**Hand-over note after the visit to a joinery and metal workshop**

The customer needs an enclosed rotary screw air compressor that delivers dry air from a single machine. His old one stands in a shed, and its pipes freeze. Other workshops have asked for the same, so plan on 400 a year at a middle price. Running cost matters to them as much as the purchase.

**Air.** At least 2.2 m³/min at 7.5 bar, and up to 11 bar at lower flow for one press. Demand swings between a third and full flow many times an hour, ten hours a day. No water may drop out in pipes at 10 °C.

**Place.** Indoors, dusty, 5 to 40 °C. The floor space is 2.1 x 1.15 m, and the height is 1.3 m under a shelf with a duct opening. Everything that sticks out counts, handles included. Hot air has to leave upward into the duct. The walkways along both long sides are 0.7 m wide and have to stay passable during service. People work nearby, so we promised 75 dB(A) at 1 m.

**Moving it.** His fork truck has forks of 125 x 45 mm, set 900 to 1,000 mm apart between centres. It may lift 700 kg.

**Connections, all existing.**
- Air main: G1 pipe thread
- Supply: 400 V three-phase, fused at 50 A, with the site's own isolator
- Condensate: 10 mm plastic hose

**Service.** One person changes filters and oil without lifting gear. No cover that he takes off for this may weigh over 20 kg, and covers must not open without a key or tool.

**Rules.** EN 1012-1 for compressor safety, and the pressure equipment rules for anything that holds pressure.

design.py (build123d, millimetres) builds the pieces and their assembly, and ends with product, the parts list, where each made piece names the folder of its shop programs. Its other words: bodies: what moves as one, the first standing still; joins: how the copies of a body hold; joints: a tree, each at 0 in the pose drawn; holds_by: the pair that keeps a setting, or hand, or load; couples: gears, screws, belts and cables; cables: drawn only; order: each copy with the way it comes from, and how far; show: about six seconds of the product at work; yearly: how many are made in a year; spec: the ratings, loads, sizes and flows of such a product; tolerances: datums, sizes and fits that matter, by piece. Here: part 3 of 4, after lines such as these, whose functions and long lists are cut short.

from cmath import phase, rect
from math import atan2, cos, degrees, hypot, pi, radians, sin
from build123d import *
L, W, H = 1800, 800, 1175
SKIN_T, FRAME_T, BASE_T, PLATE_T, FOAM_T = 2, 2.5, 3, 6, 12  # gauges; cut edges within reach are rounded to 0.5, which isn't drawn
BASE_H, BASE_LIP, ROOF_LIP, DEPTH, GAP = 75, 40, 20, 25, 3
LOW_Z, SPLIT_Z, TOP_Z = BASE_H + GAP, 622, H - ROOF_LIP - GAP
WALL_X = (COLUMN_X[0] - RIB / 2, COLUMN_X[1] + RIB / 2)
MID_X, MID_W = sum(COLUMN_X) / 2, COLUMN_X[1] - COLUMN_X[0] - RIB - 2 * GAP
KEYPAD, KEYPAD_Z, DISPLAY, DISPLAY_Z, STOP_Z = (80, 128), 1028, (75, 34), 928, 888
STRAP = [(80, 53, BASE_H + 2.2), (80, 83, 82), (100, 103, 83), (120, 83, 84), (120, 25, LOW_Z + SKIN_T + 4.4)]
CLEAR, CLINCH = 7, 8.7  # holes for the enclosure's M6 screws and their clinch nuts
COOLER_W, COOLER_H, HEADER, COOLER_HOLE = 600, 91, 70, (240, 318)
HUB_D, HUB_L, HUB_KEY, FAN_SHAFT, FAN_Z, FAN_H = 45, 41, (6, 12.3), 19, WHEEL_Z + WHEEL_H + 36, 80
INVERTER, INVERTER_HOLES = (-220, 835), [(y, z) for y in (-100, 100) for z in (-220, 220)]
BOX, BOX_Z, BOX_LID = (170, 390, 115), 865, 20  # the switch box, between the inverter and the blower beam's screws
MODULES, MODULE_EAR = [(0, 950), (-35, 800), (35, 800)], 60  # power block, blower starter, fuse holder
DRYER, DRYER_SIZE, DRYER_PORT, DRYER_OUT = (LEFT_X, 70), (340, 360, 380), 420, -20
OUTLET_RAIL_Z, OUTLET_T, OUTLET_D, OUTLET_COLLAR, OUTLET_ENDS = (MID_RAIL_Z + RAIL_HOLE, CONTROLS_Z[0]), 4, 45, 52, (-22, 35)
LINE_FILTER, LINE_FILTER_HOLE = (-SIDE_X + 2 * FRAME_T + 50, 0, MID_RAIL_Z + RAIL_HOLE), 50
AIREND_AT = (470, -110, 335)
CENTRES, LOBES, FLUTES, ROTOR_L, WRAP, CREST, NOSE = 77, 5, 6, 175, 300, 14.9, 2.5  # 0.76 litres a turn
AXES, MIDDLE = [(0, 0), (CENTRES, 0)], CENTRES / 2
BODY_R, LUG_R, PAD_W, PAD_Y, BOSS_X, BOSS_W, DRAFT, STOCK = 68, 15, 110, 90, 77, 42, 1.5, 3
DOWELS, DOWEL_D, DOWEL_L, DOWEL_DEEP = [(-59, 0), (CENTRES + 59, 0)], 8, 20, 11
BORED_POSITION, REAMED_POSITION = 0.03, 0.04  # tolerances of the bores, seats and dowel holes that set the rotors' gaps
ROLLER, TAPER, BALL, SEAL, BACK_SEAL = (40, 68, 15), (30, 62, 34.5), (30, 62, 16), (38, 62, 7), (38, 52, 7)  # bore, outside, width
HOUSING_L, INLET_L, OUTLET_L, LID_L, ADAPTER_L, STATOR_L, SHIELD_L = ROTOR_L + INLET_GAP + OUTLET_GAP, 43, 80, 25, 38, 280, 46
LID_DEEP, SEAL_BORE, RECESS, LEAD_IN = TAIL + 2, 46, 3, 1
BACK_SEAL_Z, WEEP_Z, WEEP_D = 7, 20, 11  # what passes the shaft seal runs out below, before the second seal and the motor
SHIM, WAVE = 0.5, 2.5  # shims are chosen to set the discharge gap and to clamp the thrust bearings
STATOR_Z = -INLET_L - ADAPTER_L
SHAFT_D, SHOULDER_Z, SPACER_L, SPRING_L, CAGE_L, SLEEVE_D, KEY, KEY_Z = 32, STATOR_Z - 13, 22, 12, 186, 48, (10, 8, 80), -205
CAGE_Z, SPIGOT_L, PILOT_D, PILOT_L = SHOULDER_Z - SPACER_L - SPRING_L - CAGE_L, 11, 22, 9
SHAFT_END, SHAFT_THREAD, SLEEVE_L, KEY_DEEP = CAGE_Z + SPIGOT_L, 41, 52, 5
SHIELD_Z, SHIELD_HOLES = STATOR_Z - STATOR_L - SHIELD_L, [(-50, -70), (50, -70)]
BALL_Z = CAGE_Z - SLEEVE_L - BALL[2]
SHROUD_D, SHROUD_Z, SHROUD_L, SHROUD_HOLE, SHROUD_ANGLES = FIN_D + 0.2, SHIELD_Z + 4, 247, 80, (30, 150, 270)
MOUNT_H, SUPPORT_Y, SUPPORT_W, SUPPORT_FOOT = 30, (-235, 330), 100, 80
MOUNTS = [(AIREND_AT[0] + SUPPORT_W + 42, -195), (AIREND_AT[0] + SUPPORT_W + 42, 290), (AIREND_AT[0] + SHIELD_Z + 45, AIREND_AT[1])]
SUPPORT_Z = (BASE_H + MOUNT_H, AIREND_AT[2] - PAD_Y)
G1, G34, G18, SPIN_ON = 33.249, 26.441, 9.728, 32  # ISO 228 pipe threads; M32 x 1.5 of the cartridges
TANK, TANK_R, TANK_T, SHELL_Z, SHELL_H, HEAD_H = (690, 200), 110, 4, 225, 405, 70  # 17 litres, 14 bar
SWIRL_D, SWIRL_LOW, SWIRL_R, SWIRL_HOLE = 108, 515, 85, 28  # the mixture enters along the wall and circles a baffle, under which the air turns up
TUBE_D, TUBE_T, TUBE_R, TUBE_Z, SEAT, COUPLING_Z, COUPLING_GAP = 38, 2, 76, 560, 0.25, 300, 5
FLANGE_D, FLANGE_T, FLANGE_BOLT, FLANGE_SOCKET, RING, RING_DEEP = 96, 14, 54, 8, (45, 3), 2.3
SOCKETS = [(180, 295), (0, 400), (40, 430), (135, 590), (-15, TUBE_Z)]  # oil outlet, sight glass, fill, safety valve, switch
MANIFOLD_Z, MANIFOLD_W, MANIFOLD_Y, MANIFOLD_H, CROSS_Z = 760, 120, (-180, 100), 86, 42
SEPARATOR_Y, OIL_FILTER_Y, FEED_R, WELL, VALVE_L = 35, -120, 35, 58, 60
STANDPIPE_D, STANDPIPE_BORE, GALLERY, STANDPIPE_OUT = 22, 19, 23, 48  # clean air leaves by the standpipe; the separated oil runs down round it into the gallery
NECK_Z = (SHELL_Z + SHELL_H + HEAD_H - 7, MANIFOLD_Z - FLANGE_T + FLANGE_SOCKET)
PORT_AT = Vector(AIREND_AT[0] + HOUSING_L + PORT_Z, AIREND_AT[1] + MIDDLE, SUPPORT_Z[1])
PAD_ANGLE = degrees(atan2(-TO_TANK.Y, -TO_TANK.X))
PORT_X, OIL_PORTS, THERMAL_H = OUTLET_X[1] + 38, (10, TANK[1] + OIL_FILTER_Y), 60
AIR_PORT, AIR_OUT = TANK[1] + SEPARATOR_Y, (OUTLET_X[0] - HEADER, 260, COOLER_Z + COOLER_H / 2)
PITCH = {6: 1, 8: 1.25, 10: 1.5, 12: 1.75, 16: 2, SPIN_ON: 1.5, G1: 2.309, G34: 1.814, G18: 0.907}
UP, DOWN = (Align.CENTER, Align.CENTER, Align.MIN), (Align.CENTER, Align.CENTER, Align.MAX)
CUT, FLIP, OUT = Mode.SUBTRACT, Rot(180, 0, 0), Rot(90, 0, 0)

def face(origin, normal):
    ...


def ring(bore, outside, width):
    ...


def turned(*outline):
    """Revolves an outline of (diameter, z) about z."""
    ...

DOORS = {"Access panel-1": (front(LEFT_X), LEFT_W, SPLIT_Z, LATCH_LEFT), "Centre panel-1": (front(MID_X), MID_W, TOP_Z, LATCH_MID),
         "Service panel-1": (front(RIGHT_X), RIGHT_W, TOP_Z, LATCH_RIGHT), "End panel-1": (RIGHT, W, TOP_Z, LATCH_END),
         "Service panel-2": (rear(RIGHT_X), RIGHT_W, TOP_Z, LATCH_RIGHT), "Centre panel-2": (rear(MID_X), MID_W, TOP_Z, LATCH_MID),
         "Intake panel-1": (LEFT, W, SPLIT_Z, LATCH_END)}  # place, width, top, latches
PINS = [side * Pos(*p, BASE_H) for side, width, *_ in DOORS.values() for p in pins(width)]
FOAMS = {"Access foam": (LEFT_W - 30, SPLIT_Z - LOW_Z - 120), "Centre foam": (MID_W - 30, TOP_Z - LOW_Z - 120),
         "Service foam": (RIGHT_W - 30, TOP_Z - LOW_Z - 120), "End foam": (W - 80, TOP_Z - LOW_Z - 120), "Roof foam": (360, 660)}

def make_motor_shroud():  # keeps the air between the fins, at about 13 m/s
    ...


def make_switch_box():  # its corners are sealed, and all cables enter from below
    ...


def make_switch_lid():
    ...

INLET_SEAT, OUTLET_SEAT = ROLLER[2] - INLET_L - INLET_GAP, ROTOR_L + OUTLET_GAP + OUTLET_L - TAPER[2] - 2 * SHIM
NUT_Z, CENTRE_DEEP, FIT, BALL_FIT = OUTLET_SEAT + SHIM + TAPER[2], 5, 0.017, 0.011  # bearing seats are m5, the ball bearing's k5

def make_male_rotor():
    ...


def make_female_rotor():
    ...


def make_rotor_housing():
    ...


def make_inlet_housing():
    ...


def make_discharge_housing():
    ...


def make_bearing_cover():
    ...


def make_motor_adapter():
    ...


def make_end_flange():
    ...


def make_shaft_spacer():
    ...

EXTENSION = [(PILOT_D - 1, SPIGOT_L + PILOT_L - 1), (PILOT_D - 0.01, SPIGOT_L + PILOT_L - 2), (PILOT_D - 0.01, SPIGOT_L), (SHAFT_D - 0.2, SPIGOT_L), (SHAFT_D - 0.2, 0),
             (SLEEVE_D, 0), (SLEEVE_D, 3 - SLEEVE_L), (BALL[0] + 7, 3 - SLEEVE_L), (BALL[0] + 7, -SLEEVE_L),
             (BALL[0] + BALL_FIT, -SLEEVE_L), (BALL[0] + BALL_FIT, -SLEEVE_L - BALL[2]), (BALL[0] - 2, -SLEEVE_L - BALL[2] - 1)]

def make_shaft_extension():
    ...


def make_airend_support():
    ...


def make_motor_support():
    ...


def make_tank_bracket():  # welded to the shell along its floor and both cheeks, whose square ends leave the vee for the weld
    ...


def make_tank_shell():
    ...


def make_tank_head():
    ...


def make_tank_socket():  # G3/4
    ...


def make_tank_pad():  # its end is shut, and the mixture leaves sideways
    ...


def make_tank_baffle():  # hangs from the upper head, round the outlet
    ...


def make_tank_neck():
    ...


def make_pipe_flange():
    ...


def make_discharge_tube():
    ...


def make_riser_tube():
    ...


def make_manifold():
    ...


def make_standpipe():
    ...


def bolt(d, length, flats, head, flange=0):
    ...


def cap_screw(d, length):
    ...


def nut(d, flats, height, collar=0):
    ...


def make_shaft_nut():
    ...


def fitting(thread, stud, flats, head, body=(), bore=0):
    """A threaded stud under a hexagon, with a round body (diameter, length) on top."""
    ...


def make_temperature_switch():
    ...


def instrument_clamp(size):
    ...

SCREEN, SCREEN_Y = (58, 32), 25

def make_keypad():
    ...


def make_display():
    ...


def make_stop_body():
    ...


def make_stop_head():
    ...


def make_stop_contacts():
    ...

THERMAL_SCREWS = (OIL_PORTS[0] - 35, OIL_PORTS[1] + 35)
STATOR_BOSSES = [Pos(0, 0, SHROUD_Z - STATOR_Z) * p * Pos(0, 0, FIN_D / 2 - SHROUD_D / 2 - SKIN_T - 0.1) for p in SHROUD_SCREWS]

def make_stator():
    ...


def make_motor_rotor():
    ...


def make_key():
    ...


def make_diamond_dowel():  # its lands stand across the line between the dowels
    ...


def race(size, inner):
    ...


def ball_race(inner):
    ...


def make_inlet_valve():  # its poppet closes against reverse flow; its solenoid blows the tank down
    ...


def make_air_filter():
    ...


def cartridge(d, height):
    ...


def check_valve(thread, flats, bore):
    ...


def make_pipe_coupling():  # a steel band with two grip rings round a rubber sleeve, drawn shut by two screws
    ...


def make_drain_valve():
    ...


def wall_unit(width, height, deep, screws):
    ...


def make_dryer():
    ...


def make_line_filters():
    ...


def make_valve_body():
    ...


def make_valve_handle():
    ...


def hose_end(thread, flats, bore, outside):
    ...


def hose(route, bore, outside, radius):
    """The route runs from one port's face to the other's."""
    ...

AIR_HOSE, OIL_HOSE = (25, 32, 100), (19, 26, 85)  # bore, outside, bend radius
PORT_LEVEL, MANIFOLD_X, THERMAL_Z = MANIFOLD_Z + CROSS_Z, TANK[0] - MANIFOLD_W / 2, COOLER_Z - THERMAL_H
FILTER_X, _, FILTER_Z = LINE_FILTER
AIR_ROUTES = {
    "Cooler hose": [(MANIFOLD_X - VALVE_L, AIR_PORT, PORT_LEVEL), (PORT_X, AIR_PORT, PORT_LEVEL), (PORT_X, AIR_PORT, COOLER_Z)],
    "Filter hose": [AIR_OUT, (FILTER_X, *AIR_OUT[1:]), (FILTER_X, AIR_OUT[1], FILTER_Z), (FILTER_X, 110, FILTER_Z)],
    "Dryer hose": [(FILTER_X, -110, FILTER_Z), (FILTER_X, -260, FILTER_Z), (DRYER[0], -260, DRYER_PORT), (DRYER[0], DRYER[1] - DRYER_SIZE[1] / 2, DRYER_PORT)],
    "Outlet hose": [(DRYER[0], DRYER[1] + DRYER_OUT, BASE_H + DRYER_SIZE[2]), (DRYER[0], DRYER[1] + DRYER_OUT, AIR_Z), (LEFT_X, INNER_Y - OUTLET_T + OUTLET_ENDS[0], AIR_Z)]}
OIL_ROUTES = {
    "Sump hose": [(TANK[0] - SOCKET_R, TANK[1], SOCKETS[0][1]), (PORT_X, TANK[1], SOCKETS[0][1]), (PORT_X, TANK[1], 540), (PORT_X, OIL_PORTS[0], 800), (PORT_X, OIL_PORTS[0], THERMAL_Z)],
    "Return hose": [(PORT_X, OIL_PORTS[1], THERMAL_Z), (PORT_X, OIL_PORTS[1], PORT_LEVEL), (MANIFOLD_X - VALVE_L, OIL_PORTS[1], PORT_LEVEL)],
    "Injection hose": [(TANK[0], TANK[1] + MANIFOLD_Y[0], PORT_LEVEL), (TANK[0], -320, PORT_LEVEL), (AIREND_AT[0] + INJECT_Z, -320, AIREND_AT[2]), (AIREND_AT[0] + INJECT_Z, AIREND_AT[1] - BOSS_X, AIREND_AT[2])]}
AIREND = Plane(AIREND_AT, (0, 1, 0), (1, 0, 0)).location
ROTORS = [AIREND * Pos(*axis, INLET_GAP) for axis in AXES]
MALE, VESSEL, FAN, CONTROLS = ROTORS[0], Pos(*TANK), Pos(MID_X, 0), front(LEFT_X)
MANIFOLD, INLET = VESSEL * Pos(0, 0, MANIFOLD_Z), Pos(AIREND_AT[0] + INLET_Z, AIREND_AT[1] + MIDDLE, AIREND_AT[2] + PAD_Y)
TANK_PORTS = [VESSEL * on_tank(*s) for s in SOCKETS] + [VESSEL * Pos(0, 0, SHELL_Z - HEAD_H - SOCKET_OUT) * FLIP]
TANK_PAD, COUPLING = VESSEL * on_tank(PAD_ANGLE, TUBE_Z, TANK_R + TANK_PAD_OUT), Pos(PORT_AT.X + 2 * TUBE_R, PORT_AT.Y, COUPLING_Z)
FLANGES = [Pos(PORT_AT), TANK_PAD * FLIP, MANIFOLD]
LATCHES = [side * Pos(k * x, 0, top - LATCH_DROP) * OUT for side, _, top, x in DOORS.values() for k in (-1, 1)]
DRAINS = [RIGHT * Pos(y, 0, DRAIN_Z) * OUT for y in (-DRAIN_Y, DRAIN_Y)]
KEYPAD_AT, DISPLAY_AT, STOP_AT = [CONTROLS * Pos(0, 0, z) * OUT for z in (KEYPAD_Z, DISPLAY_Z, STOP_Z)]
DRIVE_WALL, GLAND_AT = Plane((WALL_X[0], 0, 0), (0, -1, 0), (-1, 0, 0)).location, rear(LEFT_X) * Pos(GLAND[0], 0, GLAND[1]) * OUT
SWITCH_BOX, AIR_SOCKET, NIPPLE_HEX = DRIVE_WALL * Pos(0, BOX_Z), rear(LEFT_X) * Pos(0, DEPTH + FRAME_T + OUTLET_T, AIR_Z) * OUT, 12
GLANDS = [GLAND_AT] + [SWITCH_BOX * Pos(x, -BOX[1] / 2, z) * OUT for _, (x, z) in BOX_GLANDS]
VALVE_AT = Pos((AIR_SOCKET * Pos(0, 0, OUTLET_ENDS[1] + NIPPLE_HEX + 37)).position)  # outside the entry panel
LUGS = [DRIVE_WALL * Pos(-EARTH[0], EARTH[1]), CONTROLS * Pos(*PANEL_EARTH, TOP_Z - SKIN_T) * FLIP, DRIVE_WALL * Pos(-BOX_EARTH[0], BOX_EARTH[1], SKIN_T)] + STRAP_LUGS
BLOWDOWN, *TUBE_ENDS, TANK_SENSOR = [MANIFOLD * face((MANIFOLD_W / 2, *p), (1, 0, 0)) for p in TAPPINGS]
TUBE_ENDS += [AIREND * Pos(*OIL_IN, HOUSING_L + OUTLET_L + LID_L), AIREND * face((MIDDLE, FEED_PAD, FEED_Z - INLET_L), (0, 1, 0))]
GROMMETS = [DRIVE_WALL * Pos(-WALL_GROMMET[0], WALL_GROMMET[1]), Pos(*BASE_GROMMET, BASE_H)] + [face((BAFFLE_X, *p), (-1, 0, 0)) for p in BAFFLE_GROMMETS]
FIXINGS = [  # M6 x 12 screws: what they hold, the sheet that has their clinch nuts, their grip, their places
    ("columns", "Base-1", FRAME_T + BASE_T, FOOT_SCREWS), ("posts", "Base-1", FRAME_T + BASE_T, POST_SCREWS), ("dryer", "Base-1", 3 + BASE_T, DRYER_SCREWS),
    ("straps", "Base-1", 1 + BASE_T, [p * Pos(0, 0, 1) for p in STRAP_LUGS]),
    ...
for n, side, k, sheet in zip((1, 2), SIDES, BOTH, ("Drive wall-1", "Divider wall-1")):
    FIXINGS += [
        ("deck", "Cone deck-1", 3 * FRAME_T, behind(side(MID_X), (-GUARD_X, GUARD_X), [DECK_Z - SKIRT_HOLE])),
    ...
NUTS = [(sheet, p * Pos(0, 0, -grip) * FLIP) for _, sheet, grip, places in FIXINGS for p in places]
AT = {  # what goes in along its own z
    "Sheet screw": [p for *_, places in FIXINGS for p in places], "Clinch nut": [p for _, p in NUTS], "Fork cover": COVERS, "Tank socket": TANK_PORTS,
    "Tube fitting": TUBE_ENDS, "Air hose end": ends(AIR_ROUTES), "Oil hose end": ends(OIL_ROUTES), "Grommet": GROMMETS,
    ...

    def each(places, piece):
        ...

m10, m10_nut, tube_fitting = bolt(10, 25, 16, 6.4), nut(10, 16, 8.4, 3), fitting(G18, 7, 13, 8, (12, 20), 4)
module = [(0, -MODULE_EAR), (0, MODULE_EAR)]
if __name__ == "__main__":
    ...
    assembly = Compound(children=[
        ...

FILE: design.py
        AIREND * make_rotor_housing(),  # Rotor housing-1
        AIREND * Pos(0, 0, -INLET_L) * make_inlet_housing(),  # Inlet housing-1
        AIREND * Pos(0, 0, HOUSING_L) * make_discharge_housing(),  # Discharge housing-1
        AIREND * Pos(0, 0, HOUSING_L + OUTLET_L) * make_bearing_cover(),  # Bearing cover-1
        AIREND * Pos(0, 0, STATOR_Z) * make_motor_adapter(),  # Motor adapter-1
        AIREND * Pos(0, 0, SHIELD_Z) * make_end_flange(),  # End flange-1
        *each([AIREND * Pos(*DOWELS[0], z - DOWEL_L / 2) for z in (-INLET_L, 0, HOUSING_L)], Cylinder(DOWEL_D / 2, DOWEL_L, align=UP)),  # Dowel

        *each([AIREND * Pos(*DOWELS[1], z) * Rot(180 * (z <= 0), 0, 0) for z in (-INLET_L, 0, HOUSING_L)], make_diamond_dowel()),  # Diamond dowel
        MALE * make_male_rotor(),  # Male rotor-1
        ROTORS[1] * make_female_rotor(),  # Female rotor-1
        *each([r * Pos(0, 0, INLET_SEAT - ROLLER[2]) for r in ROTORS], race(ROLLER, True)),  # Roller inner ring
        *each([r * Pos(0, 0, INLET_SEAT - ROLLER[2]) for r in ROTORS], race(ROLLER, False)),  # Roller outer ring
        *each([r * Pos(0, 0, OUTLET_SEAT) for r in ROTORS], ring(TAPER[0] + 0.1, 42, SHIM)),  # Shaft shim
        *each([r * Pos(0, 0, OUTLET_SEAT + SHIM) for r in ROTORS], race(TAPER, True)),  # Thrust inner ring
        *each([r * Pos(0, 0, OUTLET_SEAT + SHIM) for r in ROTORS], race(TAPER, False)),  # Thrust outer ring
        *each([r * Pos(0, 0, NUT_Z) for r in ROTORS], ring(50, TAPER[1] - 0.1, SHIM)),  # Cover shim
        *each([r * Pos(0, 0, NUT_Z) for r in ROTORS], make_shaft_nut()),  # Shaft nut
        AIREND * Pos(0, 0, -INLET_L - RECESS - SEAL[2]) * ring(*SEAL),  # Shaft seal-1
        AIREND * Pos(0, 0, STATOR_Z + BACK_SEAL_Z) * ring(*BACK_SEAL),  # Back seal-1
        MALE * Pos(0, 0, SHOULDER_Z - SPACER_L) * make_shaft_spacer(),  # Shaft spacer-1
        MALE * Pos(0, 0, CAGE_Z + CAGE_L) * ring(SHAFT_D + 1, 44, SPRING_L),  # Rotor spring-1
        MALE * Pos(SHAFT_D / 2 - KEY_DEEP, 0, KEY_Z) * Rot(0, 90, 0) * make_key(),  # Shaft key-1
        MALE * Pos(0, 0, CAGE_Z) * make_motor_rotor(),  # Motor rotor-1
        MALE * Pos(0, 0, CAGE_Z) * make_shaft_extension(),  # Shaft extension-1
        MALE * Pos(0, 0, CAGE_Z + EXTENSION[-1][1] - 3) * ring(17, 30, 3),  # Shaft washer-1
        MALE * Pos(0, 0, CAGE_Z + EXTENSION[-1][1] - 3) * FLIP * bolt(16, 120, 24, 10),  # Shaft screw-1
        MALE * Pos(0, 0, BALL_Z) * ball_race(True),  # Ball inner ring-1
        MALE * Pos(0, 0, BALL_Z) * ball_race(False),  # Ball outer ring-1
        MALE * Pos(0, 0, BALL_Z - WAVE) * ring(54, 61, WAVE),  # Wave washer-1
        AIREND * Pos(0, 0, STATOR_Z) * make_stator(),  # Motor stator-1
        AIREND * Pos(0, 0, SHROUD_Z) * make_motor_shroud(),  # Motor shroud-1
        make_airend_support(),  # Airend support-1
        Pos(*AIREND_AT) * Pos(SHIELD_Z, 0) * make_motor_support(),  # Motor support-1
        *each([Pos(*p, BASE_H) for p in MOUNTS], turned((0, -28), (10, -28), (10, 0), (49, 0), (49, 2.5), (0, 2.5))),  # Mount plate
        *each([Pos(*p, SUPPORT_Z[0]) for p in MOUNTS], turned((0, 2.5 - MOUNT_H), (50, 2.5 - MOUNT_H), (50, -2.5), (18, -2.5), (18, -14), (0, -14))),  # Mount rubber
        *each([Pos(*p, SUPPORT_Z[0]) for p in MOUNTS], turned((0, -14), (18, -14), (18, -2.5), (49, -2.5), (49, 0), (10, 0), (10, -12), (0, -12))),  # Mount socket
        INLET * make_inlet_valve(),  # Inlet valve-1
        INLET * Pos(0, 0, RING_DEEP / 2) * Torus(34, 1.5),  # Inlet ring-1
        INLET * Pos(0, 0, 100) * make_air_filter(),  # Air filter-1
        INLET * Pos(0, 0, 109) * ring(75, 77, 12),  # Filter clamp-1
        VESSEL * Pos(0, 0, SHELL_Z) * make_tank_shell(),  # Tank shell-1
        *each([VESSEL * Pos(0, 0, SHELL_Z - HEAD_H), VESSEL * Pos(0, 0, SHELL_Z + SHELL_H + HEAD_H) * FLIP], make_tank_head()),  # Tank head
        *each(TANK_PORTS, make_tank_socket()),  # Tank socket
        TANK_PAD * make_tank_pad(),  # Tank pad-1
        VESSEL * Pos(0, 0, SWIRL_LOW) * make_tank_baffle(),  # Tank baffle-1
        VESSEL * Pos(0, 0, NECK_Z[0]) * make_tank_neck(),  # Tank neck-1
        VESSEL * make_tank_bracket(),  # Tank bracket-1
        *each(FLANGES, make_pipe_flange()),  # Pipe flange
        *each([f * Pos(0, 0, -RING_DEEP / 2) for f in FLANGES], Torus(sum(RING) / 2, RING[1] / 2)),  # Flange ring
        Pos(PORT_AT) * make_discharge_tube(),  # Discharge tube-1
        COUPLING * Pos(0, 0, COUPLING_GAP / 2) * Rot(0, 0, PAD_ANGLE + 180) * make_riser_tube(),  # Riser tube-1
        COUPLING * make_pipe_coupling(),  # Pipe coupling-1
        TANK_PORTS[1] * fitting(G34, 12, 32, 9, (24, 11)),  # Sight glass-1
        TANK_PORTS[2] * fitting(G34, 12, 32, 12),  # Fill plug-1
        TANK_PORTS[3] * fitting(G34, 12, 32, 14, (28, 75)),  # Safety valve-1
        TANK_PORTS[4] * make_temperature_switch(),  # Temperature switch-1
        TANK_PORTS[5] * make_drain_valve(),  # Drain valve-1
        MANIFOLD * make_manifold(),  # Manifold-1
        *each([MANIFOLD * Pos(0, y, MANIFOLD_H - 16) for y in (SEPARATOR_Y, OIL_FILTER_Y)], ring(24, SPIN_ON, 32)),  # Filter nipple
        MANIFOLD * Pos(0, SEPARATOR_Y, MANIFOLD_H - GALLERY) * make_standpipe(),  # Standpipe-1
        MANIFOLD * Pos(0, SEPARATOR_Y, MANIFOLD_H) * cartridge(108, 260),  # Separator-1
        MANIFOLD * Pos(0, OIL_FILTER_Y, MANIFOLD_H) * cartridge(108, 210),  # Oil filter-1
        face((MANIFOLD_X, AIR_PORT, PORT_LEVEL), (-1, 0, 0)) * check_valve(G1, 46, 22),  # Pressure valve-1
        face((MANIFOLD_X, OIL_PORTS[1], PORT_LEVEL), (-1, 0, 0)) * check_valve(G34, 36, 17),  # Oil stop valve-1
        *each(TUBE_ENDS, tube_fitting),  # Tube fitting
        BLOWDOWN * tube_fitting,  # Blowdown fitting-1
        *each(AT["Air hose end"], hose_end(G1, 41, 22, AIR_HOSE[1])),  # Air hose end
        *each(AT["Oil hose end"], hose_end(G34, 32, 17, OIL_HOSE[1])),  # Oil hose end
        hose(AIR_ROUTES["Cooler hose"], *AIR_HOSE),  # Cooler hose-1
        hose(AIR_ROUTES["Filter hose"], *AIR_HOSE),  # Filter hose-1
        hose(AIR_ROUTES["Dryer hose"], *AIR_HOSE),  # Dryer hose-1
        hose(AIR_ROUTES["Outlet hose"], *AIR_HOSE),  # Outlet hose-1
        hose(OIL_ROUTES["Sump hose"], *OIL_HOSE),  # Sump hose-1
        hose(OIL_ROUTES["Return hose"], *OIL_HOSE),  # Return hose-1
        hose(OIL_ROUTES["Injection hose"], *OIL_HOSE),  # Injection hose-1
        Pos(*LINE_FILTER) * make_line_filters(),  # Line filters-1
        Pos(*DRYER, BASE_H) * make_dryer(),  # Dryer-1
        *each([Pos(DRYER[0], DRYER[1] + 100, BASE_H + DRYER_SIZE[2]), TANK_SENSOR], fitting(G18, 8, 22, 10, (21, 60))),  # Transducer
        AIR_SOCKET * Pos(0, 0, OUTLET_ENDS[1]) * fitting(G1, 15, 36, NIPPLE_HEX, (G1, NIPPLE_HEX + 15), 25),  # Outlet nipple-1
        VALVE_AT * make_valve_body(),  # Outlet valve-1
        VALVE_AT * make_valve_handle(),  # Outlet handle-1
        DRIVE_WALL * Pos(-INVERTER[0], INVERTER[1]) * wall_unit(240, 470, 250, INVERTER_HOLES),  # Inverter-1
        SWITCH_BOX * make_switch_box(),  # Switch box-1
        SWITCH_BOX * Pos(0, 0, BOX[2] + SKIN_T) * make_switch_lid(),  # Switch lid-1
        DRIVE_WALL * Pos(-MODULES[0][0], MODULES[0][1], SKIN_T) * wall_unit(100, 140, 70, module),  # Power block-1
        DRIVE_WALL * Pos(-MODULES[1][0], MODULES[1][1], SKIN_T) * wall_unit(45, 140, 95, module),  # Blower starter-1
        DRIVE_WALL * Pos(-MODULES[2][0], MODULES[2][1], SKIN_T) * wall_unit(36, 140, 65, module),  # Fuse holder-1
        *each(LUGS, ring(6.4, 14, 1)),  # Earth lug
        *each(GLANDS[:3], fitting(32, 12, 36, 8, (34, 36), 19)),  # Cable gland
        *each([p * Pos(0, 0, -SKIN_T - 4) for p in GLANDS[:3]], nut(32, 36, 4)),  # Gland nut
        *each(GLANDS[3:], fitting(20, 9, 24, 6, (22, 28), 10)),  # Small gland
        *each([p * Pos(0, 0, -SKIN_T - 4) for p in GLANDS[3:]], nut(20, 24, 4)),  # Small gland nut
        *each(GROMMETS, turned((22, 2), (36, 2), (36, 0), (30, 0), (30, -3), (33, -3), (30, -5), (22, -5))),  # Grommet
        KEYPAD_AT * make_keypad(),  # Keypad-1
        KEYPAD_AT * Pos(0, SCREEN_Y, 4) * Box(*SCREEN, 0.8, align=UP),  # Keypad screen-1

        KEYPAD_AT * instrument_clamp(KEYPAD),  # Keypad clamp-1
        DISPLAY_AT * make_display(),  # Display-1
        DISPLAY_AT * instrument_clamp(DISPLAY),  # Display clamp-1
        STOP_AT * make_stop_body(),  # Stop body-1
        STOP_AT * make_stop_head(),  # Stop head-1
        STOP_AT * Pos(0, 0, -SKIN_T - 6) * ring(22, 29, 6),  # Stop nut-1
        STOP_AT * make_stop_contacts(),  # Stop contacts-1
        *each(DRAINS, fitting(14, 14, 19, 8, (18, 25), 10)),  # Drain union
        *each([p * Pos(0, 0, -BASE_T - 7) for p in DRAINS], nut(14, 21, 7)),  # Drain nut
        DRAINS[0] * turned((0, 8), (10, 8), (10, 25), (15, 25), (15, 38), (0, 38)),  # Drain plug-1
        DRAINS[1] * turned((0, 8), (10, 8), (10, 25), (7, 27), (7, 56), (19, 56), (19, 68), (16, 70), (0, 70)),  # Drain cap-1
        *each(AT["Clinch nut"], turned((6, -0.9), (CLINCH, -0.9), (CLINCH, 0), (11, 0), (11, 4), (6, 4))),  # Clinch nut
        *each(AT["Sheet screw"], bolt(6, 12, 10, 6.6, 14.2)),  # Sheet screw
        *each(AT["Shroud screw"], bolt(6, 12, 10, 6.6, 14.2)),  # Shroud screw
        *each(AT["Filter screw"], bolt(6, 16, 10, 6.6, 14.2)),  # Filter screw
        *each(AT["Thermal screw"], bolt(6, 20, 10, 4)),  # Thermal screw
        *each(AT["Adapter screw"], cap_screw(12, 100)),  # Adapter screw
        *each(AT["Housing screw"], cap_screw(12, 130)),  # Housing screw
        *each(AT["Tie screw"], bolt(8, 350, 13, 5.3)),  # Tie screw
        *each(AT["Shield screw"], m10),  # Shield screw
        *each(AT["Foot screw"], bolt(12, 25, 18, 7.5)),  # Foot screw
        *each(AT["Inlet screw"], bolt(12, 30, 18, 7.5)),  # Inlet screw
        *each(AT["Flange screw"], bolt(10, 30, 16, 6.4)),  # Flange screw
        *each(AT["Bracket screw"], m10),  # Bracket screw
        *each(AT["Bracket nut"], m10_nut),  # Bracket nut
        *each(AT["Base nut"], m10_nut),  # Base nut
        *each(AT["Mount screw"], bolt(10, 16, 16, 6.4)),  # Mount screw
        *each(AT["Fan screw"], bolt(8, 25, 13, 5.3)),  # Fan screw
        *each(AT["Fan nut"], nut(8, 13, 6.8, 2.4)),  # Fan nut
    ])


def copies(name, count, first=1):
    return [f"{name}-{k}" for k in range(first, first + count)]


def one(*names):
    return [f"{name}-1" for name in names]


def way(place, direction=(0, 0, 1)):
    return [round(v, 4) for v in (place * Pos(*direction)).position - place.position]


def put(names, direction=(0, 0, 1), travel=H):
    return {"put": names, "from": list(direction), "travel": travel}


def singly(names, direction=(0, 0, 1), travel=H):
    return [put([name], direction, travel) for name in names]


def drive(name, travel, places=None):
    """Steps for copies that go in along their own z, one step for each direction."""
    steps = {}
    for place in places or AT[name]:
        steps.setdefault(tuple(way(place)), []).append(f"{name}-{AT[name].index(place) + 1}")
    return [put(names, direction, travel) for direction, names in steps.items()]


def screw(what):
    return drive("Sheet screw", 20, [p for name, *_, places in FIXINGS if name == what for p in places])


def nutted(sheet):
    """A sheet, and the clinch nuts that are pressed into it."""
    return [put([sheet]), *drive("Clinch nut", 8, [p for host, p in NUTS if host == sheet])]


def group(name, steps, direction=(0, 0, 1), travel=H):
    return [{"group": name, "steps": steps}, put([f"@{name}"], direction, travel)]

def each_nutted(sheets, direction=(0, 0, 1)):
    return [step for sheet in sheets for step in group(sheet.lower(), nutted(sheet), direction)]


def made(material, finish, *names):
    return {name: {"folder": name.lower().replace(" ", "_"), "material": material, "finish": finish} for name in names}


def bought(what, finish, grams, *threads, **more):
    return {"bought": what, "finish": finish, "grams": grams, "threads": list(threads), **more}


def stud(d, length, pitch=None, at=(0, 0, 0), along=(0, 0, -1), male=True):
    return {"male": male, "d": d, "pitch": pitch or PITCH[d], "from": list(at), "to": list(Vector(at) + Vector(along) * length)}


def port(d, length, pitch=None, at=(0, 0, 0), along=(0, 0, 1)):
    return stud(d, length, pitch, at, along, False)


def hinge(name, on, place, direction=(0, 0, 1), **more):
    return {"name": name, "type": "hinge", "on": on, "moves": name, "at": list(place.position), "axis": way(place, direction), **more}


def located(seat_z, *rows):
    """Tolerances of a casting from its joint face and two dowel holes; a row is (diameter, places, z)."""
    features = [{"at": [*p, z], "d": d, "size": "H7", "position": REAMED_POSITION if d == DOWEL_D else BORED_POSITION} for d, points, z in rows for p in points]
    return {"datums": [[MIDDLE, -BODY_R, seat_z], *[f["at"] for f in features[:2]]], "features": features}


def cable(d, *points, finish="black rubber"):
    ways = [(Vector(b) - Vector(a)).normalized() for a, b in zip(points[:1] + points, points[1:] + points[-1:])]
    return {"d": d, "finish": finish, "through": [["frame", list(p), list(w)] for p, w in zip(points, ways)]}


def earth_strap(door, side):
    """It lies in a loop behind a lift-off panel, and its last end moves with the panel."""
    strap = cable(4, *[tuple((side * Pos(*p)).position) for p in STRAP], finish="green rubber")
    strap["through"][-1][0] = door
    return strap


def lead(place, z, *more):
    """The end of a cable at height z of a piece's own axis, and a point straight off it."""
    return [tuple((place * Pos(0, 0, k)).position) for k in (z, *(more or [z + 25]))]


LIGHT, DARK, IRON, ZINC, BLACK = "light grey paint", "dark grey paint", "blue paint", "zinc steel", "black plastic"
PLUS_X, MINUS_X, PLUS_Y, MINUS_Y, BELOW = (1, 0, 0), (-1, 0, 0), (0, 1, 0), (0, -1, 0), (0, 0, -1)
STANDARD = {  # screws in castings, tank, manifold and shafts are set with thread locker, which isn't drawn
    "ISO4017 M6x20": ["Hub screw", "Thermal screw"], "ISO4017 M8x25": ["Fan screw"], "ISO4017 M10x16": ["Mount screw"], "ISO4017 M10x25": ["Shield screw", "Bracket screw"],
    "ISO4017 M10x30": ["Flange screw"], "ISO4017 M12x25": ["Foot screw"], "ISO4017 M12x30": ["Inlet screw"], "ISO4017 M16x120": ["Shaft screw"],
    "ISO4762 M12x100": ["Adapter screw"], "ISO4762 M12x130": ["Housing screw"], "ISO7040 M8": ["Fan nut"], "ISO7040 M10": ["Bracket nut", "Base nut"],
    "ISO7089 M16": ["Shaft washer"], "ISO2338 8x20": ["Dowel"], "CLINCH M6": ["Clinch nut"]}
LATCH, STOP = "quarter-turn latch, 28 mm head, grip adjustable 26 to 34", "emergency stop button 22 mm, 40 mm head, twist release, 2 NC, 24 V"
MOTOR, BLOWER = "built-in induction motor 400 V 18.5 kW, 4000 rpm, wound for 55 Nm up to 3200 rpm, class H, with thermistor", "blower motor, frame 80 on feet, 400 V 1.1 kW, 2850 rpm"
AIR_LINE, OIL_LINE = [f"hose assembly DN{bore}, FKM with wire helix and braid, bend radius {r}, 2 x {end} swivel, 25 bar" for (bore, _, r), end in ((AIR_HOSE, "G1"), (OIL_HOSE, "G3/4"))]
BUFFER, OUTLET = "rubber buffer mount 50 x 30 M10, one stud 28 mm and one socket", "lever ball valve G1 for compressed air, 30 bar"
KEYPAD_UNIT, DISPLAY_UNIT = "inverter keypad 24 V 2 W, IP54", "dew-point controller 230 V 3 W"
PIECES = {
    **made("mild steel S235", DARK, "Base", "Fork channel", "Locator pin", "Airend support", "Motor support", "Tank bracket", "Tank shell", "Tank head", "Tank socket",
           "Tank pad", "Tank neck", "Pipe flange", "Tank baffle", "Discharge tube", "Riser tube", "Outlet rail", "Outlet socket"),
    **made("steel DC01", DARK, "Fork cover", "Inlet cone"),
    **made("steel DC01", LIGHT, "Column", "Corner post", "Roof", "Long rail", "End rail", "Front rail", "Controls panel", "Access panel", "Centre panel", "Service panel",
           "End panel", "Intake panel", "Upper panel", "Entry panel"),
    **made("galvanised steel DX51D", ZINC, "Drive wall", "Divider wall", "Cone deck", "Cooler support", "Motor guard", "Blower guard", "Blower beam",
           "Motor baffle", "Motor shroud", "Switch box", "Switch lid"),
    **made("foam", "dark grey foam", *FOAMS),
    **made("cast iron", IRON, "Rotor housing", "Inlet housing", "Discharge housing", "Bearing cover", "Motor adapter", "End flange"),
    **made("steel C45", "steel", "Male rotor", "Female rotor", "Shaft spacer", "Shaft extension"),
    **made("aluminium 6061-T6", "aluminium", "Manifold", "Standpipe"),
    **{name: {"bought": size} for size, names in STANDARD.items() for name in names},
    "Flange ring": {"bought": "ORING 45x3", "material": "rubber FKM"}, "Inlet ring": {"bought": "ORING 65x3", "material": "rubber FKM"},
    **{name: bought("serrated flange screw M6x12", ZINC, 7.5, stud(6, 12)) for name in ("Sheet screw", "Shroud screw")},
    "Filter screw": bought("serrated flange screw M6x16", ZINC, 8, stud(6, 16)),
    "Tie screw": bought("motor through bolt M8x350, 8.8", ZINC, 143, stud(8, 30, at=(0, 0, -320))),
    "Blower wheel": bought("backward-curved steel impeller 320 mm with keyed hub 19 mm, balanced to G6.3", DARK, 3400),
    "Hub washer": bought("shaft-end washer 6.4 x 30 x 4", ZINC, 21),
    "Shaft shim": bought("shim ring DIN 988 30 x 42 x 0.5", "steel", 2.6), "Cover shim": bought("shim ring DIN 988 50 x 62 x 0.5", "steel", 4),
    "Wave washer": bought("wave washer for a 62 mm bearing, 4.5 free, 150 N at 2.5", "steel", 3),
    "Rotor spring": bought("multi-turn wave spring 33 x 44, 22 free, 400 N at 12", "steel", 20),
    "Latch body": bought(LATCH, BLACK, 30, stud(22, 18, 1.5)), "Latch spindle": bought(LATCH, ZINC, 35), "Latch cam": bought(LATCH, ZINC, 25), "Latch nut": bought(LATCH, ZINC, 9, port(22, 5, 1.5)),
    "Panel knob": bought("mushroom knob 30 mm with stud M6x10", BLACK, 20, stud(6, 10)),
    "Panel magnet": bought("deep pot magnet 20 x 25, M6, 20 N at a gap of 0.5", ZINC, 55, port(6, 9, along=BELOW)),  # the gap lets the panel seat on its frame
    "Earth tab": bought("weld-on earth tab 6.3 x 0.8", "steel", 1, material="steel DC01"),
    "Intake mat": bought("washable dust mat 670 x 430, 10 mm foam in a frame 22 deep, with self-adhesive hook tape", "dark grey foam", 500),
    "Fan motor": bought(BLOWER, "grey paint", 7500), "Fan shaft": bought(BLOWER, "steel", 3000, port(6, 18, at=(0, 0, 1 - HUB_L))),
    "Motor stator": bought(MOTOR, "grey paint", 48000, *[port(6, 14, at=p.position, along=way(p, BELOW)) for p in STATOR_BOSSES]),
    "Motor rotor": bought(MOTOR, "steel", 12000), "Shaft key": bought("parallel key DIN 6885 A 10x8x80", "steel", 48),
    "Diamond dowel": bought("shouldered diamond locating pin 8 x 20, collar 10 x 2, shank m6, lands f6 and 1 wide, hardened and ground", "steel", 7),
    **{f"{name} {ring} ring": bought(bearing, "steel", grams) for ring in ("inner", "outer") for name, bearing, grams in (
        ("Roller", "cylindrical roller bearing NU1008", 110), ("Thrust", "matched pair of taper roller bearings 30206 DF", 240), ("Ball", "ball bearing 6206-2RS", 100))},
    "Shaft nut": bought("self-locking slotted shaft nut M30x1.5, 45 x 9", "steel", 55, port(TAPER[0], 9, 1.5)),
    "Shaft seal": bought("airend shaft seal 38 x 62 x 7, PTFE lip in an FKM case, 12 m/s, 16 bar at rest", "black rubber", 25, material="rubber FKM"),
    "Back seal": bought("radial shaft seal 38 x 52 x 7, FKM, with dust lip", "black rubber", 15, material="rubber FKM"),
    "Mount plate": bought(BUFFER, ZINC, 55, stud(10, 28)), "Mount rubber": bought(BUFFER, "black rubber", 60, material="rubber CR"),
    "Mount socket": bought(BUFFER, ZINC, 50, port(10, 12, along=BELOW)),
    "Pipe coupling": bought("flexible pipe clamp coupling for 38 mm tube, with grip rings and FKM sleeve, 32 bar, 4 degrees, gap 0 to 10", "stainless steel", 400),
    "Cooler": bought("combined oil cooler and aftercooler, bar and plate, 20 kW, 16 bar", "black paint", 30000, port(G1, 20, at=(PORT_X, AIR_PORT, 0)),
                     port(G1, 20, at=(*AIR_OUT[:2], COOLER_H / 2), along=PLUS_X), *[port(6, 16, at=(PORT_X, y, 0)) for y in THERMAL_SCREWS], material="aluminium"),
    "Thermal valve": bought("thermostatic oil valve 83 C with O-rings", "aluminium", 1200, *[port(G34, 16, at=(0, y, -THERMAL_H)) for y in OIL_PORTS]),
    "Inlet valve": bought("inlet valve DN55 with check plate and 24 V blowdown solenoid", "aluminium", 2200),
    "Air filter": bought("air filter 4 m3/min with housing", BLACK, 1300), "Filter clamp": bought("worm-drive hose clip 70-90", "stainless steel", 30),
    "Sight glass": bought("oil sight glass G3/4 with bonded seal, 16 bar", "brass", 70, stud(G34, 12)),
    "Fill plug": bought("filler plug G3/4 with FKM seal and venting groove", ZINC, 110, stud(G34, 12)),
    "Safety valve": bought("safety valve G3/4, 14 bar", "brass", 330, stud(G34, 12)),
    "Temperature switch": bought("temperature switch G3/4, probe 60 long, opens at 109 C, 24 V", "brass", 150, stud(G34, 12)),
    "Drain valve": bought("oil drain cock G3/4 with tube end", "brass", 220, stud(G34, 12)),
    "Filter nipple": bought("filter nipple M32x1.5, 32 long", ZINC, 90, stud(SPIN_ON, 16, at=(0, 0, 16)), stud(SPIN_ON, 16, at=(0, 0, 32))),
    "Separator": bought("spin-on oil separator 3 m3/min with seal, 16 bar", "white paint", 1500, port(SPIN_ON, 18)),
    "Oil filter": bought("spin-on oil filter 10 micron with seal, 16 bar", "white paint", 1100, port(SPIN_ON, 18)),
    "Pressure valve": bought("minimum-pressure check valve G1, opens at 4 bar", "brass", 600, stud(G1, 14), port(G1, 16, at=(0, 0, VALVE_L - 16))),
    "Oil stop valve": bought("spring check valve G3/4, FKM, opens at 0.5 bar", "brass", 350, stud(G34, 14), port(G34, 16, at=(0, 0, VALVE_L - 16))),  # the sump can't siphon into the airend at rest
    "Tube fitting": bought("compression fitting G1/8 x 6 with orifice 0.8, 25 bar", "brass", 20, stud(G18, 7)),
    "Blowdown fitting": bought("compression fitting G1/8 x 6 with orifice 2, 25 bar", "brass", 20, stud(G18, 7)),
    "Air hose end": bought(AIR_LINE, ZINC, 200, stud(G1, 14)), "Oil hose end": bought(OIL_LINE, ZINC, 130, stud(G34, 14)),
    **{name: bought(line, "black rubber", 600, material="rubber FKM", flexible=True) for routes, line in ((AIR_ROUTES, AIR_LINE), (OIL_ROUTES, OIL_LINE)) for name in routes},
    "Line filters": bought("cyclone water separator and coalescing line filter G1, with float drains, 16 bar", "grey paint", 3800, *[port(G1, 18, at=(0, k * 110, 0), along=(0, -k, 0)) for k in (-1, 1)],
                           *[port(6, 15, at=(-50, k * LINE_FILTER_HOLE, 0), along=PLUS_X) for k in (-1, 1)]),
    "Dryer": bought("refrigerant air dryer 3 m3/min, 230 V 600 W, 16 bar", "grey paint", 38000, port(G18, 12, at=(0, 100, DRYER_SIZE[2]), along=BELOW),
                    port(G1, 18, at=(0, -DRYER_SIZE[1] / 2, DRYER_PORT - BASE_H), along=PLUS_Y), port(G1, 18, at=(0, DRYER_OUT, DRYER_SIZE[2]), along=BELOW)),
    "Transducer": bought("pressure transducer G1/8, 0-16 bar, 24 V", "stainless steel", 90, stud(G18, 8)),
    "Outlet nipple": bought("hexagon nipple G1", ZINC, 170, stud(G1, 15), stud(G1, 15, at=(0, 0, NIPPLE_HEX + 15))),
    "Outlet valve": bought(OUTLET, "brass", 400, *[port(G1, 16, at=(0, k * 37, 0), along=(0, -k, 0)) for k in (-1, 1)]), "Outlet handle": bought(OUTLET, "red paint", 150),
    "Inverter": bought("inverter 400 V 18.5 kW in its own IP55 case, with safe stop, pressure control and its own fan", "dark grey plastic", 19000),
    "Power block": bought("power distribution block with fuses and terminals 400 V 50 A", "grey plastic", 900),  # the site has its own isolator
    "Blower starter": bought("motor-protective circuit breaker 400 V 2.5 A, short-circuit release 50 kA, with contactor, 24 V coil", "grey plastic", 600),
    "Fuse holder": bought("fuse holder with fuses 230 V 6 A", "grey plastic", 150), "Earth lug": bought("ring terminal M6 for 10 mm2, earth", "copper", 1),
    "Cable gland": bought("cable gland M32 with lock nut", BLACK, 35, stud(32, 12, 1.5)), "Gland nut": bought("cable gland M32 with lock nut", BLACK, 5, port(32, 4, 1.5)),
    "Small gland": bought("cable gland M20 with lock nut", BLACK, 12, stud(20, 9, 1.5)), "Small gland nut": bought("cable gland M20 with lock nut", BLACK, 2, port(20, 4, 1.5)),
    "Grommet": bought("cable grommet 22 x 30", "black rubber", 4, material="rubber EPDM"),
    "Keypad": bought(KEYPAD_UNIT, "dark grey plastic", 200), "Keypad screen": bought(KEYPAD_UNIT, "white, lit", 10), "Keypad clamp": bought(KEYPAD_UNIT, BLACK, 15),
    "Display": bought(DISPLAY_UNIT, BLACK, 130), "Display clamp": bought(DISPLAY_UNIT, BLACK, 8),
    "Stop body": bought(STOP, BLACK, 12, stud(22, 13, 1)), "Stop head": bought(STOP, "red plastic", 18), "Stop nut": bought(STOP, BLACK, 2, port(22, 6, 1)), "Stop contacts": bought(STOP, "grey plastic", 25),
    "Drain union": bought("bulkhead push-in union 10 mm, M14x1.5", "nickel", 35, stud(14, 14, 1.5)), "Drain nut": bought("bulkhead push-in union 10 mm, M14x1.5", "nickel", 9, port(14, 7, 1.5)),
    "Drain cap": bought("push-in drain spout 10 mm with cap", BLACK, 8), "Drain plug": bought("push-in plug 10 mm", BLACK, 4)}  # a condensate hose takes the plug's place on site

# A lift-off panel tips out once both its latches are turned, and is then lifted off its pins.
TILT, GUIDED, LIFT, STOP_TRAVEL = {TOP_Z: 3, SPLIT_Z: 5}, 7, 15, 5
DOOR_BODIES, DOOR_JOINTS, DOOR_JOINS, DOOR_STEPS = {}, [], [], []
for k, (door, (side, _, top, _)) in enumerate(DOORS.items(), 1):
    name, pair, foam = f"panel {k}", (2 * k - 1, 2 * k), [door.replace("panel", "mat" if door == "Intake panel-1" else "foam")]
    tab, catch = f"Earth tab-{k}", [f"Panel {part}-{k - 1}" for part in ("knob", "magnet") if top == TOP_Z]  # the first panel is a low one
    foot, across, inward = list((side * Pos(0, 0, LOW_Z)).position), way(side, PLUS_X), way(side, PLUS_Y)
    DOOR_BODIES[name] = [door, tab, *catch, *foam, *[f"Latch {part}-{n}" for n in pair for part in ("body", "nut")]]
    DOOR_JOINS += [[tab, door, "weld"], *[[pad, door, "glue"] for pad in foam]]
    DOOR_JOINTS.append({"name": name, "type": "turn-slide", "on": "frame", "moves": name, "at": foot, "axis": [0, 0, 1], "about": across, "lifts_off": True, "holds_by": "hand",
                        "range": {"turn": [0, TILT[top]], "slide": [0, GUIDED]}, "after": {**{f"latch {n}": 90 for n in pair}, f"{name}.turn": TILT[top]}})
    for n, hand in zip(pair, (-1, 1)):
        DOOR_BODIES[f"latch {n}"] = [f"Latch spindle-{n}", f"Latch cam-{n}"]
        DOOR_JOINTS.append(hinge(f"latch {n}", name, LATCHES[n - 1], (0, 0, hand), range=[0, 90], holds_by=[f"Latch body-{n}", f"Latch spindle-{n}"]))
    DOOR_STEPS += [{"group": name, "steps": [put([door]), *singly([tab] + foam, inward, 40), *singly(catch[:1], way(side, MINUS_Y), 40), *singly(catch[1:], inward, 40), *[put([f"Latch body-{n}", f"Latch spindle-{n}"], way(side, MINUS_Y), 40) for n in pair],
                                             *[put([f"Latch {part}-{n}" for n in pair], inward, 26) for part in ("nut", "cam")]]},
                   {"put": [f"@{name}"], "turn": {"at": foot, "axis": across, "angle": TILT[top]}, "path": [[0, 0, LIFT], way(side, (0, -100, 0))]}]

WELDS = [(name, "Base-1") for name in copies("Fork channel", 3) + copies("Locator pin", len(PINS))] + [("Roof-1", name) for name in copies("Long rail", 2) + copies("End rail", 2)]
WELDS += [one("Outlet rail", "Outlet socket"), ("Tank head-2", "Tank baffle-1")]
WELDS += [("Tank shell-1", name) for name in copies("Tank head", 2) + copies("Tank socket", len(SOCKETS)) + one("Tank pad", "Tank bracket")]
WELDS += [("Tank head-1", "Tank socket-6"), ("Tank head-2", "Tank neck-1"), ("Tank neck-1", "Pipe flange-3"), ("Discharge tube-1", "Pipe flange-1"), ("Riser tube-1", "Pipe flange-2")]
PRESSED = [(f"{bearing} inner ring-{n}", shaft) for bearing in ("Roller", "Thrust") for n, shaft in enumerate(one("Male rotor", "Female rotor"), 1)]
PRESSED += [one("Ball inner ring", "Shaft extension"), one("Shaft seal", "Motor adapter"), one("Back seal", "Motor adapter"), one("Standpipe", "Manifold"), one("Shaft key", "Male rotor")]
DOWEL_PAIRS = [[f"Dowel-{n}", f"Diamond dowel-{n}"] for n in (1, 2, 3)]

PRESSED += [(dowel, f"{housing} housing-1") for pair, housing in zip(DOWEL_PAIRS, ("Inlet", "Rotor", "Rotor")) for dowel in pair]
PRESSED += [(f"Clinch nut-{n}", sheet) for n, (sheet, _) in enumerate(NUTS, 1)]
# The airend's outer rings are light press fits, shut in between shoulder and cover
PRESSED += [(f"{bearing} outer ring-{n}", f"{end} housing-1") for bearing, end in (("Roller", "Inlet"), ("Thrust", "Discharge")) for n in (1, 2)]
# These are pushed on by hand, and gripped by a hose clip or by the union's collet
PRESSED += [one("Air filter", "Inlet valve"), ("Drain plug-1", "Drain union-1"), ("Drain cap-1", "Drain union-2")]

# The castings' faces get flange sealant and pipe threads get thread sealant, which aren't drawn
AIREND_STEPS = [
    put(one("Rotor housing")), put(DOWEL_PAIRS[1], MINUS_X, 30), put(DOWEL_PAIRS[2], PLUS_X, 30),
    *group("rotors", [put(one("Male rotor")), put(one("Female rotor"), PLUS_Y, 60)], MINUS_X, 300),
    put(one("Discharge housing"), PLUS_X, 120), put(copies("Shaft shim", 2), PLUS_X, 60), *[put([f"Thrust inner ring-{n}", f"Thrust outer ring-{n}"], PLUS_X, 60) for n in (1, 2)],
    put(copies("Shaft nut", 2) + copies("Cover shim", 2), PLUS_X, 20), put(one("Bearing cover"), PLUS_X, 30), *drive("Housing screw", 140),
    put(one("Inlet housing"), MINUS_X, 320), put(DOWEL_PAIRS[0], MINUS_X, 30), *[put([f"Roller inner ring-{n}", f"Roller outer ring-{n}"], MINUS_X, 300) for n in (1, 2)],
    *group("adapter", [put(one("Motor adapter")), *singly(one("Back seal", "Shaft seal"), PLUS_X, 40)], MINUS_X, 280), *drive("Adapter screw", 110),
    *singly(one("Shaft spacer", "Rotor spring"), MINUS_X, 230), put(one("Shaft key"), PLUS_Y, 20), *singly(one("Motor rotor", "Shaft extension", "Shaft washer", "Shaft screw", "Motor stator"), MINUS_X, 330),
    put(one("Ball inner ring", "Ball outer ring"), MINUS_X, 40), *group("shield", [put(one("End flange")), put(one("Wave washer"), PLUS_X, 30)], MINUS_X, 50), *drive("Tie screw", 360),
    put(one("Motor shroud"), MINUS_X, 260), *drive("Shroud screw", 20),
    put(one("Motor support"), MINUS_X, 100), *drive("Shield screw", 40), put(one("Airend support"), BELOW, 100), *drive("Foot screw", 35),
    *singly(one("Inlet ring", "Inlet valve"), travel=100), *drive("Inlet screw", 35),
    *group("intake", [put(one("Air filter")), put(one("Filter clamp"), BELOW, 30)], travel=40),
    *group("tank", [put(one("Tank shell")), put(["Tank head-1"], BELOW, 50), *group("dome", [put(["Tank head-2"]), put(one("Tank baffle"), BELOW, 80)]),
                    *drive("Tank socket", 30), put(one("Tank pad"), way(TANK_PAD), 60),
                    put(one("Tank bracket"), MINUS_X, 50), *singly(["Tank neck-1", "Pipe flange-3", "Flange ring-3"], travel=50),
                    *[put(one(name), way(place), 65) for name, place in zip(("Sight glass", "Fill plug", "Safety valve", "Temperature switch", "Drain valve"), TANK_PORTS[1:])]]),
    *drive("Bracket screw", 40), *drive("Bracket nut", 25),
    *[{"group": name, "steps": [put(one(name)), *singly([f"Pipe flange-{n}", f"Flange ring-{n}"], way(FLANGES[n - 1]), 20)]} for n, name in ((1, "Discharge tube"), (2, "Riser tube"))],
    put(["@Riser tube"], way(TANK_PAD), 150), put(one("Pipe coupling"), BELOW, 35), {"put": ["@Discharge tube"], "path": [[0, 0, -35], [300, 0, 0]]},
    *group("manifold", singly(one("Manifold", "Standpipe"), travel=40), travel=50), *drive("Flange screw", 35), *drive("Tube fitting", 15), put(["Transducer-2", "Blowdown fitting-1"], PLUS_X, 15),
    put(one("Pressure valve", "Oil stop valve"), MINUS_X, 20), put(copies("Filter nipple", 2), travel=70)]

# Cables, each with its earth core where it carries mains, and small tubes of PTFE
# The ties that hold them to the frame, the glands of the bought units and the earth straps' sockets aren't drawn
IN_BOX, FRONT_X, DRYER_TOP = WALL_X[0] - 38, WALL_X[0] - 250, BASE_H + DRYER_SIZE[2]
UNDER_MOTOR = [(WALL_X[0], -230, 170), *lead(GROMMETS[2], 25, -25), (WALL_X[1], -230, 120), (600, -300, 120)]
UNDER_TUBE = [(850, 90, 300), (852, 50, 130), (852, -70, 95), (820, -240, 100)]  # clear of the hot discharge tube
DOWN_DRAIN, OUT_OF_BOX = lead(GROMMETS[1], 25, -15), [lead(gland, -30, 55) for gland in GLANDS[1:]]
CABLES = [
    cable(18, (IN_BOX, 50, 940), (IN_BOX, 70, 900), (IN_BOX, 70, 740), *OUT_OF_BOX[0], (-400, 130, 580), (-470, 230, 800), *lead(GLAND_AT, -30, 36)),  # supply, 5 x 10 mm2: three phases, neutral and earth
    cable(7, (-330, 0, 902), (-325, 2, 800), lead(LUGS[2] * Pos(0, 7), 1)[0], finish="green rubber"),  # earth, 10 mm2

    cable(4, lead(LUGS[0] * Pos(0, 7), 1)[0], (-330, 150, 960), (-450, 120, 1090), (-490, -300, 1095), (-490, -385, 1110), lead(LUGS[1] * Pos(0, 7), 1)[0], finish="green rubber"),  # controls panel
    *[earth_strap(f"panel {k}", side) for k, (side, *_) in enumerate(DOORS.values(), 1)],  # lift-off panels
    cable(16, (IN_BOX, -50, 940), (IN_BOX, -70, 900), (IN_BOX, -70, 740), *OUT_OF_BOX[1], (-360, -100, 560), (-380, -160, 622)),  # power block to inverter, 4 x 10 mm2
    cable(16, (-380, -220, 622), (-370, -220, 480), (WALL_X[0], -230, 420), *lead(GROMMETS[3], 40, -40), (280, -230, 480), (346, -145, 460)),  # inverter to motor, with the thermistor's pair
    cable(9, (IN_BOX, -35, 902), (IN_BOX, -35, 848)), cable(7, (IN_BOX, 35, 902), (IN_BOX, 35, 848)),  # to the starter's breaker and the dryer's fuses
    cable(9, (-380, -25, 752), *OUT_OF_BOX[3], (-400, 90, 610), *lead(GROMMETS[0], 35, -25), (-250, 0, 740), (-70, -90, FAN_Z + 100), (MID_X - 49, -90, FAN_Z + 90)),  # starter to blower
    cable(6, (-383, -50, 752), *OUT_OF_BOX[4], (-420, -110, 590), (-440, -160, 622)),  # the inverter's run contact holds the starter in
    cable(7, (-365, 40, 752), *OUT_OF_BOX[2], (-440, 120, 540), (-470, 160, DRYER_TOP)), cable(6, *lead(DISPLAY_AT, -60, -85), (-660, -150, 750), (-660, -80, DRYER_TOP)),  # dryer
    cable(6, *lead(KEYPAD_AT, -20, -50), (-585, -280, 1020), (FRONT_X, -260, 1020)), cable(6, *lead(STOP_AT, -47, -70), (-585, -280, 870), (FRONT_X, -260, 870)),
    cable(5, (DRYER[0], DRYER[1] + 100, DRYER_TOP + 60), (DRYER[0], 165, 560), (-520, 60, 600), (-500, -100, 700)),  # line pressure
    cable(5, *lead(TANK_SENSOR, 60, 75), (850, 170, 730), (850, 100, 600), *UNDER_TUBE, *UNDER_MOTOR[::-1], (-380, -250, 440), (-400, -280, 622)),  # tank pressure
    cable(5, *lead(TANK_PORTS[4], 32, 45), (865, 110, 450), *UNDER_TUBE, *UNDER_MOTOR[::-1], (-360, -260, 440), (-360, -280, 622)),  # temperature switch
    cable(5, (525, -156, 490), (500, -260, 460), (470, -290, 200), *UNDER_MOTOR[-2::-1], (-345, -270, 440), (-345, -300, 622)),  # blowdown solenoid
    cable(6, *lead(BLOWDOWN, 20), (810, 215, 765), (830, 100, 740), (760, -40, 660), (660, -170, 540), (543, -140, 490), finish="blue plastic"),  # blowdown
    cable(6, *lead(TUBE_ENDS[0], 20), (820, 200, 840), (845, 120, 720), (770, -50, 640), (660, -120, 510), (565, -72, 470), finish="blue plastic"),  # scavenge
    cable(6, *lead(TUBE_ENDS[1], 20), (790, -20, 760), (730, -30, 700), (600, 35, 540), (450, 20, 500), *lead(TUBE_ENDS[4], 45, 20), finish="blue plastic"),  # roller bearings
    cable(6, *lead(TUBE_ENDS[2], 20), (780, -120, 600), *lead(TUBE_ENDS[3], 45, 20), finish="blue plastic"),  # thrust bearings
    *[cable(8, (FILTER_X, y, FILTER_Z - 260), (FILTER_X, y, 200), (DRYER[0] - DRYER_SIZE[0] / 2, y, 150), finish="black plastic") for y in (-52, 52)],  # filters' drains
    cable(10, *lead(TANK_PORTS[5] * face((0, 0, 16), PLUS_X), 36, 60), (785, 90, 125), *DOWN_DRAIN, *lead(DRAINS[1], -40, -14), finish="black plastic"),  # oil drain
    cable(10, (-420, 0, 150), (WALL_X[0], -200, 150), *UNDER_MOTOR[1:], (830, -230, 110), (845, -50, 110), (810, 20, 130), *DOWN_DRAIN, *lead(DRAINS[0], -40, -14), finish="black plastic")]  # condensate

CONTROLS_NUTS, BOX_NUTS = [[name for name, host in PRESSED if host == sheet] for sheet in one("Controls panel", "Switch box")]
product = {
    "name": "Rotary screw air compressor", "yearly": 400, "pieces": PIECES,
    "bodies": {
        "frame": ["Base-1"],  # with it the airend and tank, which float 2 mm on their rubber mounts
        "male": one("Male rotor", "Roller inner ring", "Thrust inner ring", "Shaft shim", "Shaft nut", "Shaft spacer", "Rotor spring", "Shaft key",
                    "Motor rotor", "Shaft extension", "Shaft washer", "Shaft screw", "Ball inner ring"),
        "female": ["Female rotor-1", "Roller inner ring-2", "Thrust inner ring-2", "Shaft shim-2", "Shaft nut-2"],
        "blower": one("Blower wheel", "Fan shaft", "Hub washer", "Hub screw"), "stop": ["Stop head-1"], "outlet": ["Outlet handle-1"],
        **DOOR_BODIES},
    "joins": [[*pair, "weld"] for pair in WELDS] + [[*pair, "press"] for pair in PRESSED] + DOOR_JOINS + [[foam, "Roof-1", "glue"] for foam in copies("Roof foam", 2)]
    + [[f"{name}-1", f"{end}-{2 * k + n}", "crimp"] for end, routes in (("Air hose end", AIR_ROUTES), ("Oil hose end", OIL_ROUTES)) for k, name in enumerate(routes) for n in (1, 2)]
    + [[*one(*pair), "clamp"] for pair in (("Air filter", "Filter clamp"), ("Discharge tube", "Pipe coupling"), ("Riser tube", "Pipe coupling"))],
    "joints": [
        hinge("male", "frame", MALE), hinge("female", "frame", ROTORS[1]), hinge("blower", "frame", FAN * Pos(0, 0, FAN_Z), BELOW), *DOOR_JOINTS,
        hinge("outlet", "frame", VALVE_AT, BELOW, range=[0, 90], holds_by=one("Outlet valve", "Outlet handle")),
        {"name": "stop", "type": "slide", "on": "frame", "moves": "stop", "at": list(STOP_AT.position), "axis": [0, 1, 0], "range": [0, STOP_TRAVEL], "holds_by": one("Stop body", "Stop head")}],
    "couples": [{"follows": "female", "drive": "male", "ratio": -LOBES / FLUTES, "between": one("Female rotor", "Male rotor")}],
    "cables": CABLES,
